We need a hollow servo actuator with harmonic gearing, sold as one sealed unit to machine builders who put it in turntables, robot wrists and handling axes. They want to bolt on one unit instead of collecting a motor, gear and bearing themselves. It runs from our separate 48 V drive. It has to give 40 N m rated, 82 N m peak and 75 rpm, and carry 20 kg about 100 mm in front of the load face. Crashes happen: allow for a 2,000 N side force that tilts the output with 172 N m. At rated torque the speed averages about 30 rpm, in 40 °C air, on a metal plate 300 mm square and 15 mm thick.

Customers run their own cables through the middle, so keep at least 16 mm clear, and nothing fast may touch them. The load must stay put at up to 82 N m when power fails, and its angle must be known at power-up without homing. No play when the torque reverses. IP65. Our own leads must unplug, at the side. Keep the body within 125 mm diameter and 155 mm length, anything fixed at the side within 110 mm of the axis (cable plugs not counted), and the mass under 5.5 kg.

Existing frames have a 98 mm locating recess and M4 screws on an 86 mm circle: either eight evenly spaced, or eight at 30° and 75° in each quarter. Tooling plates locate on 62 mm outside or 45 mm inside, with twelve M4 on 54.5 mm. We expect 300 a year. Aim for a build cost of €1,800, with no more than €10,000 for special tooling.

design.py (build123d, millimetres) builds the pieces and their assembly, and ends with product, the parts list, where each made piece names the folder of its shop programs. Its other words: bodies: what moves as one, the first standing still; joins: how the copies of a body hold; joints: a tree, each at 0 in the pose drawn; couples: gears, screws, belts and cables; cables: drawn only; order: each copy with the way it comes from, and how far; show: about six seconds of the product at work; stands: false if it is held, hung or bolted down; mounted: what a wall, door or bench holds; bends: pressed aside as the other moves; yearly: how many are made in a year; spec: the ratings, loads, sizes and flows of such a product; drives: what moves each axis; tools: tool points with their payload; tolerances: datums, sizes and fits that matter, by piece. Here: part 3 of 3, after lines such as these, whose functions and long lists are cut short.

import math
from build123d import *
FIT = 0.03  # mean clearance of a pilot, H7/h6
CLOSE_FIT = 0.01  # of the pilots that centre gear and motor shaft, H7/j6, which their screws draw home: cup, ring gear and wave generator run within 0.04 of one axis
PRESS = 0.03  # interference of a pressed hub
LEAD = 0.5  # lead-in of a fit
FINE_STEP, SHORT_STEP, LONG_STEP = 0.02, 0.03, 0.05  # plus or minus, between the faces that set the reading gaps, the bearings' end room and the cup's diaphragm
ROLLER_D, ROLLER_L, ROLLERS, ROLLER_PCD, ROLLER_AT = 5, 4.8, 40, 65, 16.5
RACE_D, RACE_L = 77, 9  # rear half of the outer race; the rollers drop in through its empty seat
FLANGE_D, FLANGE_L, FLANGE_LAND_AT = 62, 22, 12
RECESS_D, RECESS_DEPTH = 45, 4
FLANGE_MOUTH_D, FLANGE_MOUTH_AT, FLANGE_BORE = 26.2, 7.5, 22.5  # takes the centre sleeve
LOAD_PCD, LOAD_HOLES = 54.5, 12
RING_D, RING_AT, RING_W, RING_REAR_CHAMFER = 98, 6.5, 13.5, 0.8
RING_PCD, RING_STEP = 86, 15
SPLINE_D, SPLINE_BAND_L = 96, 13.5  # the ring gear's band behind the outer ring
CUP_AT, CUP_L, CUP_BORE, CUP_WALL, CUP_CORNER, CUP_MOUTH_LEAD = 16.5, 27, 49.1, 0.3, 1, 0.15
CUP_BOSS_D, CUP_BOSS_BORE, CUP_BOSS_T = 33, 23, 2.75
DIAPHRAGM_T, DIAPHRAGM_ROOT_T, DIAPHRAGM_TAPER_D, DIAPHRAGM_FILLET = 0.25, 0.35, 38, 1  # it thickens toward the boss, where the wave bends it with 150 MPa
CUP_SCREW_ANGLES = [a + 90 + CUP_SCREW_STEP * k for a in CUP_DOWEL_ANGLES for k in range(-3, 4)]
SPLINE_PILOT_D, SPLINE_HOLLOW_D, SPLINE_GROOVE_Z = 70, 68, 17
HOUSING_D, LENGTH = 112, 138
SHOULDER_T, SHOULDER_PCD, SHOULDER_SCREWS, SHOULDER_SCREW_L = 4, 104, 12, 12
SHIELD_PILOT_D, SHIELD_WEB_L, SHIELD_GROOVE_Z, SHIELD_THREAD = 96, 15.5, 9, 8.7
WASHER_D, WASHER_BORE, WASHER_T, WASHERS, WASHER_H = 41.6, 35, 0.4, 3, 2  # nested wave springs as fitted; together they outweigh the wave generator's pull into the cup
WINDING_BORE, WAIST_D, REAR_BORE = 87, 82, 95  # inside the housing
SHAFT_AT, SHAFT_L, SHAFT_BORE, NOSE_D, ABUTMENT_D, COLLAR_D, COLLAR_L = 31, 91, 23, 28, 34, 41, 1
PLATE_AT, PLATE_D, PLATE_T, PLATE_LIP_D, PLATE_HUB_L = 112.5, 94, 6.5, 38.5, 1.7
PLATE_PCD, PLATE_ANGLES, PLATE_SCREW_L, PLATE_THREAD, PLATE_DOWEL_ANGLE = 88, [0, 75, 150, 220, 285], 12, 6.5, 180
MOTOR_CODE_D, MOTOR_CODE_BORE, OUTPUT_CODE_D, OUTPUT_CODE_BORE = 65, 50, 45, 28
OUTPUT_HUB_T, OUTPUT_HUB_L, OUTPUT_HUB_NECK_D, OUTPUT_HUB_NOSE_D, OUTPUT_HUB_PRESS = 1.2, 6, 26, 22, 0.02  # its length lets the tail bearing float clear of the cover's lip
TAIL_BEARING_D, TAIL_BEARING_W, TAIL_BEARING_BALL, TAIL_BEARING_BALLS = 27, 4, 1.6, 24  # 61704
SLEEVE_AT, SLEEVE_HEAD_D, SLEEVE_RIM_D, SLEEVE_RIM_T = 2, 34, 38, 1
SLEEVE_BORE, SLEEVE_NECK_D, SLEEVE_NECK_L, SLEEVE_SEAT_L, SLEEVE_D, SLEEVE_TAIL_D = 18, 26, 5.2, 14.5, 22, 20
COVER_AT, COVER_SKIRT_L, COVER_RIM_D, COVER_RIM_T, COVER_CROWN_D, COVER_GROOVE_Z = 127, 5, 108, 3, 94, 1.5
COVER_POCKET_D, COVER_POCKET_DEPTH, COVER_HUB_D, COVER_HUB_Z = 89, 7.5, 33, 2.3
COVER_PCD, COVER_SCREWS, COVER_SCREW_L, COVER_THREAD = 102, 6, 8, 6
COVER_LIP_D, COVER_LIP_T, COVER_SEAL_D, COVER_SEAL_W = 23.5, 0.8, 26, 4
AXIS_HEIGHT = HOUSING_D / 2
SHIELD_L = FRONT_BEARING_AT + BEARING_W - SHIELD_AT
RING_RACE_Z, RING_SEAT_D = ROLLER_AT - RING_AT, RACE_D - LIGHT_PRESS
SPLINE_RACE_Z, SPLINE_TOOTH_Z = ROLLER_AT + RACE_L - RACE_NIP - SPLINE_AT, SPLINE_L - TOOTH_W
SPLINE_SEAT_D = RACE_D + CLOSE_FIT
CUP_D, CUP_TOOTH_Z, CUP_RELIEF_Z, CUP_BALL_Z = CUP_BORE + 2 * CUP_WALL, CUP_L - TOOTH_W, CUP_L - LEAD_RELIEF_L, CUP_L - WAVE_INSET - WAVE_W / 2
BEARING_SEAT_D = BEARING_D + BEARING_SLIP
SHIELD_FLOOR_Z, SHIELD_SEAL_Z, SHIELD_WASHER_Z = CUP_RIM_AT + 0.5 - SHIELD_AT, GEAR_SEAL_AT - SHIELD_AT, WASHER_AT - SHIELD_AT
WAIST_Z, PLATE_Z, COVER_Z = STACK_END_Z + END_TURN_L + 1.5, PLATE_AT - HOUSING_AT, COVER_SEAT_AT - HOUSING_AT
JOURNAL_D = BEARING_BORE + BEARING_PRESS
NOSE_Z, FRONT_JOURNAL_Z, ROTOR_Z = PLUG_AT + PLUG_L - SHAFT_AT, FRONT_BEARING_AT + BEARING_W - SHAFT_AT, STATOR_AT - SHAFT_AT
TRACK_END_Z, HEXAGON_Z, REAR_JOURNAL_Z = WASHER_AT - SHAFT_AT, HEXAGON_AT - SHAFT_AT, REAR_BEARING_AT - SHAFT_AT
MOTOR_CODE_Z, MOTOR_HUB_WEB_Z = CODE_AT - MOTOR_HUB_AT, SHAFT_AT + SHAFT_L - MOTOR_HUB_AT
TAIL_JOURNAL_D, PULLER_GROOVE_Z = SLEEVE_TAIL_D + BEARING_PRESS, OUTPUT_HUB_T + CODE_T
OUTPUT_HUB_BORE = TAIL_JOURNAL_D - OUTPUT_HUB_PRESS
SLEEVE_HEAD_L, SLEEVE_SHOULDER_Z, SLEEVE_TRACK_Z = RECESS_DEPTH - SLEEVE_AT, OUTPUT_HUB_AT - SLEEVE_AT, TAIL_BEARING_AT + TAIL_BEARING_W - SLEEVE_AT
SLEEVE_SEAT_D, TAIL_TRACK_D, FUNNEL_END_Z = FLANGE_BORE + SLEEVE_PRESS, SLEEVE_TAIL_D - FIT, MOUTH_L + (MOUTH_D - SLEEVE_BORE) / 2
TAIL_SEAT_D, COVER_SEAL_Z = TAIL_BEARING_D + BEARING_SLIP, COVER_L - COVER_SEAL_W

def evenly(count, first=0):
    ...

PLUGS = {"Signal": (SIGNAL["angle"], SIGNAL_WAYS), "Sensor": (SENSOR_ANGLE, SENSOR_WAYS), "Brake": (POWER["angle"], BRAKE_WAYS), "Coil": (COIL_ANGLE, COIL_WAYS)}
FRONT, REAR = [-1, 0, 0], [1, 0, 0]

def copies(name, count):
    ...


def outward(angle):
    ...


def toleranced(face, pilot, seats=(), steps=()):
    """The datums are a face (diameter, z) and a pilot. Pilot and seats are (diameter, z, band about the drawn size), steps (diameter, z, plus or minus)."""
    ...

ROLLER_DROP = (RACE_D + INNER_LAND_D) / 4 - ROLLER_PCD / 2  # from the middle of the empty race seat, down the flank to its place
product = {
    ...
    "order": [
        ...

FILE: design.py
        # Rollers, teeth, wave bearing and seal lips are greased for life as they go in; the grease isn't drawn
        # Flange and cup come as a pair, marked for place and washed after their dowel holes were sized
        # The output bearing is built face down: the rollers drop into a closed trough, and its drag is measured before the gear goes on
        {"group": "gear unit", "steps": [
            {"put": ["Outer ring-1"]},
            {"put": ["Output flange-1"], "from": REAR, "travel": 25},
            *[{"put": [name], "path": [[ROLLER_DROP * (u + v) for u, v in zip(outward(a), REAR)], [10, 0, 0]]} for name, a in zip(copies("Roller", ROLLERS), evenly(ROLLERS))],
            {"put": ["Race ring-1"], "from": REAR, "travel": 12},
            {"put": ["Output seal-1"], "from": FRONT, "travel": 15},
            {"put": [*copies("Cup dowel", 2), "Dowel-1"], "from": REAR, "travel": 12},
            {"put": ["Flexspline-1"], "from": REAR, "travel": 15},
            {"put": ["Clamp ring-1"], "from": REAR, "travel": 35},
            {"put": copies("Cup screw", len(CUP_SCREW_ANGLES)), "from": REAR, "travel": 35},
            {"put": ["Bearing O-ring-1"], "from": REAR, "travel": 30},
            # An oval plug of acetal bends the cup while the ring gear goes over it, so that the teeth mesh on both sides alike; it is drawn out again
            {"put": ["Circular spline-1"], "from": REAR, "travel": 30},
            {"put": copies("Gear unit screw", 4), "from": REAR, "travel": 35},
            {"put": ["Spline O-ring-1"], "from": REAR, "travel": 12}]},
        # The pilot enters first and centres the cup; with the brake released, the shaft is turned as the bearing's chamfer opens the cup's mouth
        {"put": ["@gear unit"], "from": FRONT, "travel": 25},
        {"put": copies("Tie screw", 4), "from": FRONT, "travel": 45},
        {"put": ["Sleeve O-ring-1"], "from": FRONT, "travel": 10},
        {"put": ["Centre sleeve-1"], "from": FRONT, "travel": 140},
        {"group": "output encoder", "steps": [{"put": ["Output encoder hub-1"]}, {"put": ["Output code ring-1"], "from": REAR, "travel": 10}]},
        {"put": ["@output encoder"], "from": REAR, "travel": 25},
        {"put": ["Tail bearing outer ring-1", "Tail bearing balls-1", "Tail bearing inner ring-1"], "from": REAR, "travel": 15},

        {"group": "board", "steps": [{"put": ["Encoder board-1"]}, {"put": [f"{name} header-1" for name in PLUGS], "from": REAR, "travel": 10}]},
        {"put": ["@board"], "from": REAR, "travel": 20},
        {"put": copies("Board screw", 3), "from": REAR, "travel": 20},
        *[{"put": [f"{name} plug-1"], "path": [[5 * v for v in outward(a)], [15, 0, 0]]} for name, (a, _) in PLUGS.items()],
        {"group": "cover", "steps": [
            {"put": ["Rear cover-1"]},
            {"put": ["Cover seal-1"], "from": REAR, "travel": 10},
            {"put": ["Cover O-ring-1"], "from": FRONT, "travel": 10}]},
        {"put": ["@cover"], "from": REAR, "travel": 20},
        {"put": copies("Cover screw", COVER_SCREWS), "from": REAR, "travel": 15},
    ],
    # Each wave generator is picked by grade for its cup and ring gear, so that the set meshes without backlash
    "tolerances": {
        "Output flange": toleranced((RECESS_D + 3, 0), (CUP_BOSS_D, CUP_AT + LEAD, "JS7"), [(FLANGE_BORE, FLANGE_LAND_AT, "JS6")],
                                    [(SLEEVE_HEAD_D, RECESS_DEPTH, SHORT_STEP), (CUP_BOSS_D - 1, CUP_AT, FINE_STEP)]),
        "Outer ring": toleranced((RING_D - 4, RING_W), (RING_SEAT_D, RING_W - 2, "JS6"), steps=[(RACE_D - 2, RING_RACE_Z, FINE_STEP)]),
        "Circular spline": toleranced((SPLINE_D - 4, SPLINE_BAND_L), (SPLINE_PILOT_D - CLOSE_FIT, SPLINE_BAND_L + 2, "js6"), [(SPLINE_SEAT_D, SPLINE_RACE_Z - 2, "JS6")],
                                      [(SPLINE_D - 4, 0, FINE_STEP)]),
        "Flexspline": toleranced((CUP_BOSS_D - 1, 0), (CUP_BOSS_D - CLOSE_FIT, LEAD, "js6"), [(CUP_BORE, CUP_BALL_Z, "JS7"), (CUP_D, CUP_L / 2, "js7")],
                                 [(DIAPHRAGM_TAPER_D + 4, CUP_BOSS_T - DIAPHRAGM_T, FINE_STEP), (DIAPHRAGM_TAPER_D + 4, CUP_BOSS_T, FINE_STEP)]),
        "Front shield": toleranced((SPLINE_D - 4, 0), (SPLINE_PILOT_D, 2, "JS7"), [(BEARING_SEAT_D, SHIELD_L - 2, "JS7"), (SHIELD_PILOT_D - CLOSE_FIT, SHOULDER_T + 2, "js6")],
                                   [(SHOULDER_PCD, SHOULDER_T, SHORT_STEP), (WASHER_BORE + 2, SHIELD_WASHER_Z, LONG_STEP)]),
        "Housing": toleranced((SHOULDER_PCD, 0), (SHIELD_PILOT_D, 2, "JS7"), [(PLATE_D, PLATE_Z + 2, "JS7"), (REAR_BORE, COVER_Z - 2, "JS7")],
                              [(PLATE_PCD, PLATE_Z, LONG_STEP), (COVER_PCD, COVER_Z, LONG_STEP)]),
        "Motor shaft": toleranced((ABUTMENT_D - 2, REAR_JOURNAL_Z), (JOURNAL_D, REAR_JOURNAL_Z + 2, "js6"),
                                  steps=[(ABUTMENT_D - 2, FRONT_JOURNAL_Z, LONG_STEP), (NOSE_D + 1, NOSE_Z, LONG_STEP)]),
        "Motor encoder hub": toleranced((ABUTMENT_D - 2, 0), (JOURNAL_D - PRESS, 2, "JS6"), steps=[(MOTOR_CODE_D - 4, MOTOR_CODE_Z, SHORT_STEP)]),
        "Centre sleeve": toleranced((SLEEVE_HEAD_D, SLEEVE_HEAD_L), (SLEEVE_SEAT_D, SLEEVE_SEAT_L - 2, "js6"), [(TAIL_JOURNAL_D, SLEEVE_TRACK_Z - 2, "js6")],
                                    [(SLEEVE_D - 1, SLEEVE_SHOULDER_Z, LONG_STEP)]),
        "Output encoder hub": toleranced((OUTPUT_HUB_NOSE_D, 0), (OUTPUT_HUB_BORE, 2, "JS6"),
                                         steps=[(OUTPUT_CODE_D - 4, OUTPUT_HUB_T, SHORT_STEP), (OUTPUT_HUB_NOSE_D - LEAD, OUTPUT_HUB_L, SHORT_STEP)]),
        "Rear cover": toleranced((COVER_PCD, COVER_SKIRT_L), (REAR_BORE - FIT, COVER_SKIRT_L - 1, "js7"), [(TAIL_SEAT_D, COVER_HUB_Z + 2, "JS7")],
                                 [(TAIL_BEARING_D - 2, COVER_SEAL_Z - COVER_LIP_T, SHORT_STEP)]),
    },
    "show": [{"move": {"output": 200}, "seconds": 2.5}, {"move": {"output": 155}, "seconds": 1}, {"move": {"output": 0}, "seconds": 2.5}],
    "stands": False,
    "mounted": ["Outer ring-1"],
    "spec": {"grams": 4800, "size": [LENGTH, None, None], "volts": 48, "ip": 65,
             "mates": [["Outer ring-1", f"PCD {RING_PCD}"], ["Output flange-1", f"PCD {LOAD_PCD}"]],
             "loads": [{"joint": "output", "newton_metres": 82}, {"on": "Output flange-1", "newtons": 2000, "way": [0, 0, -1], "at": [ROLLER_AT - 86, 0, AXIS_HEIGHT]}]},
}
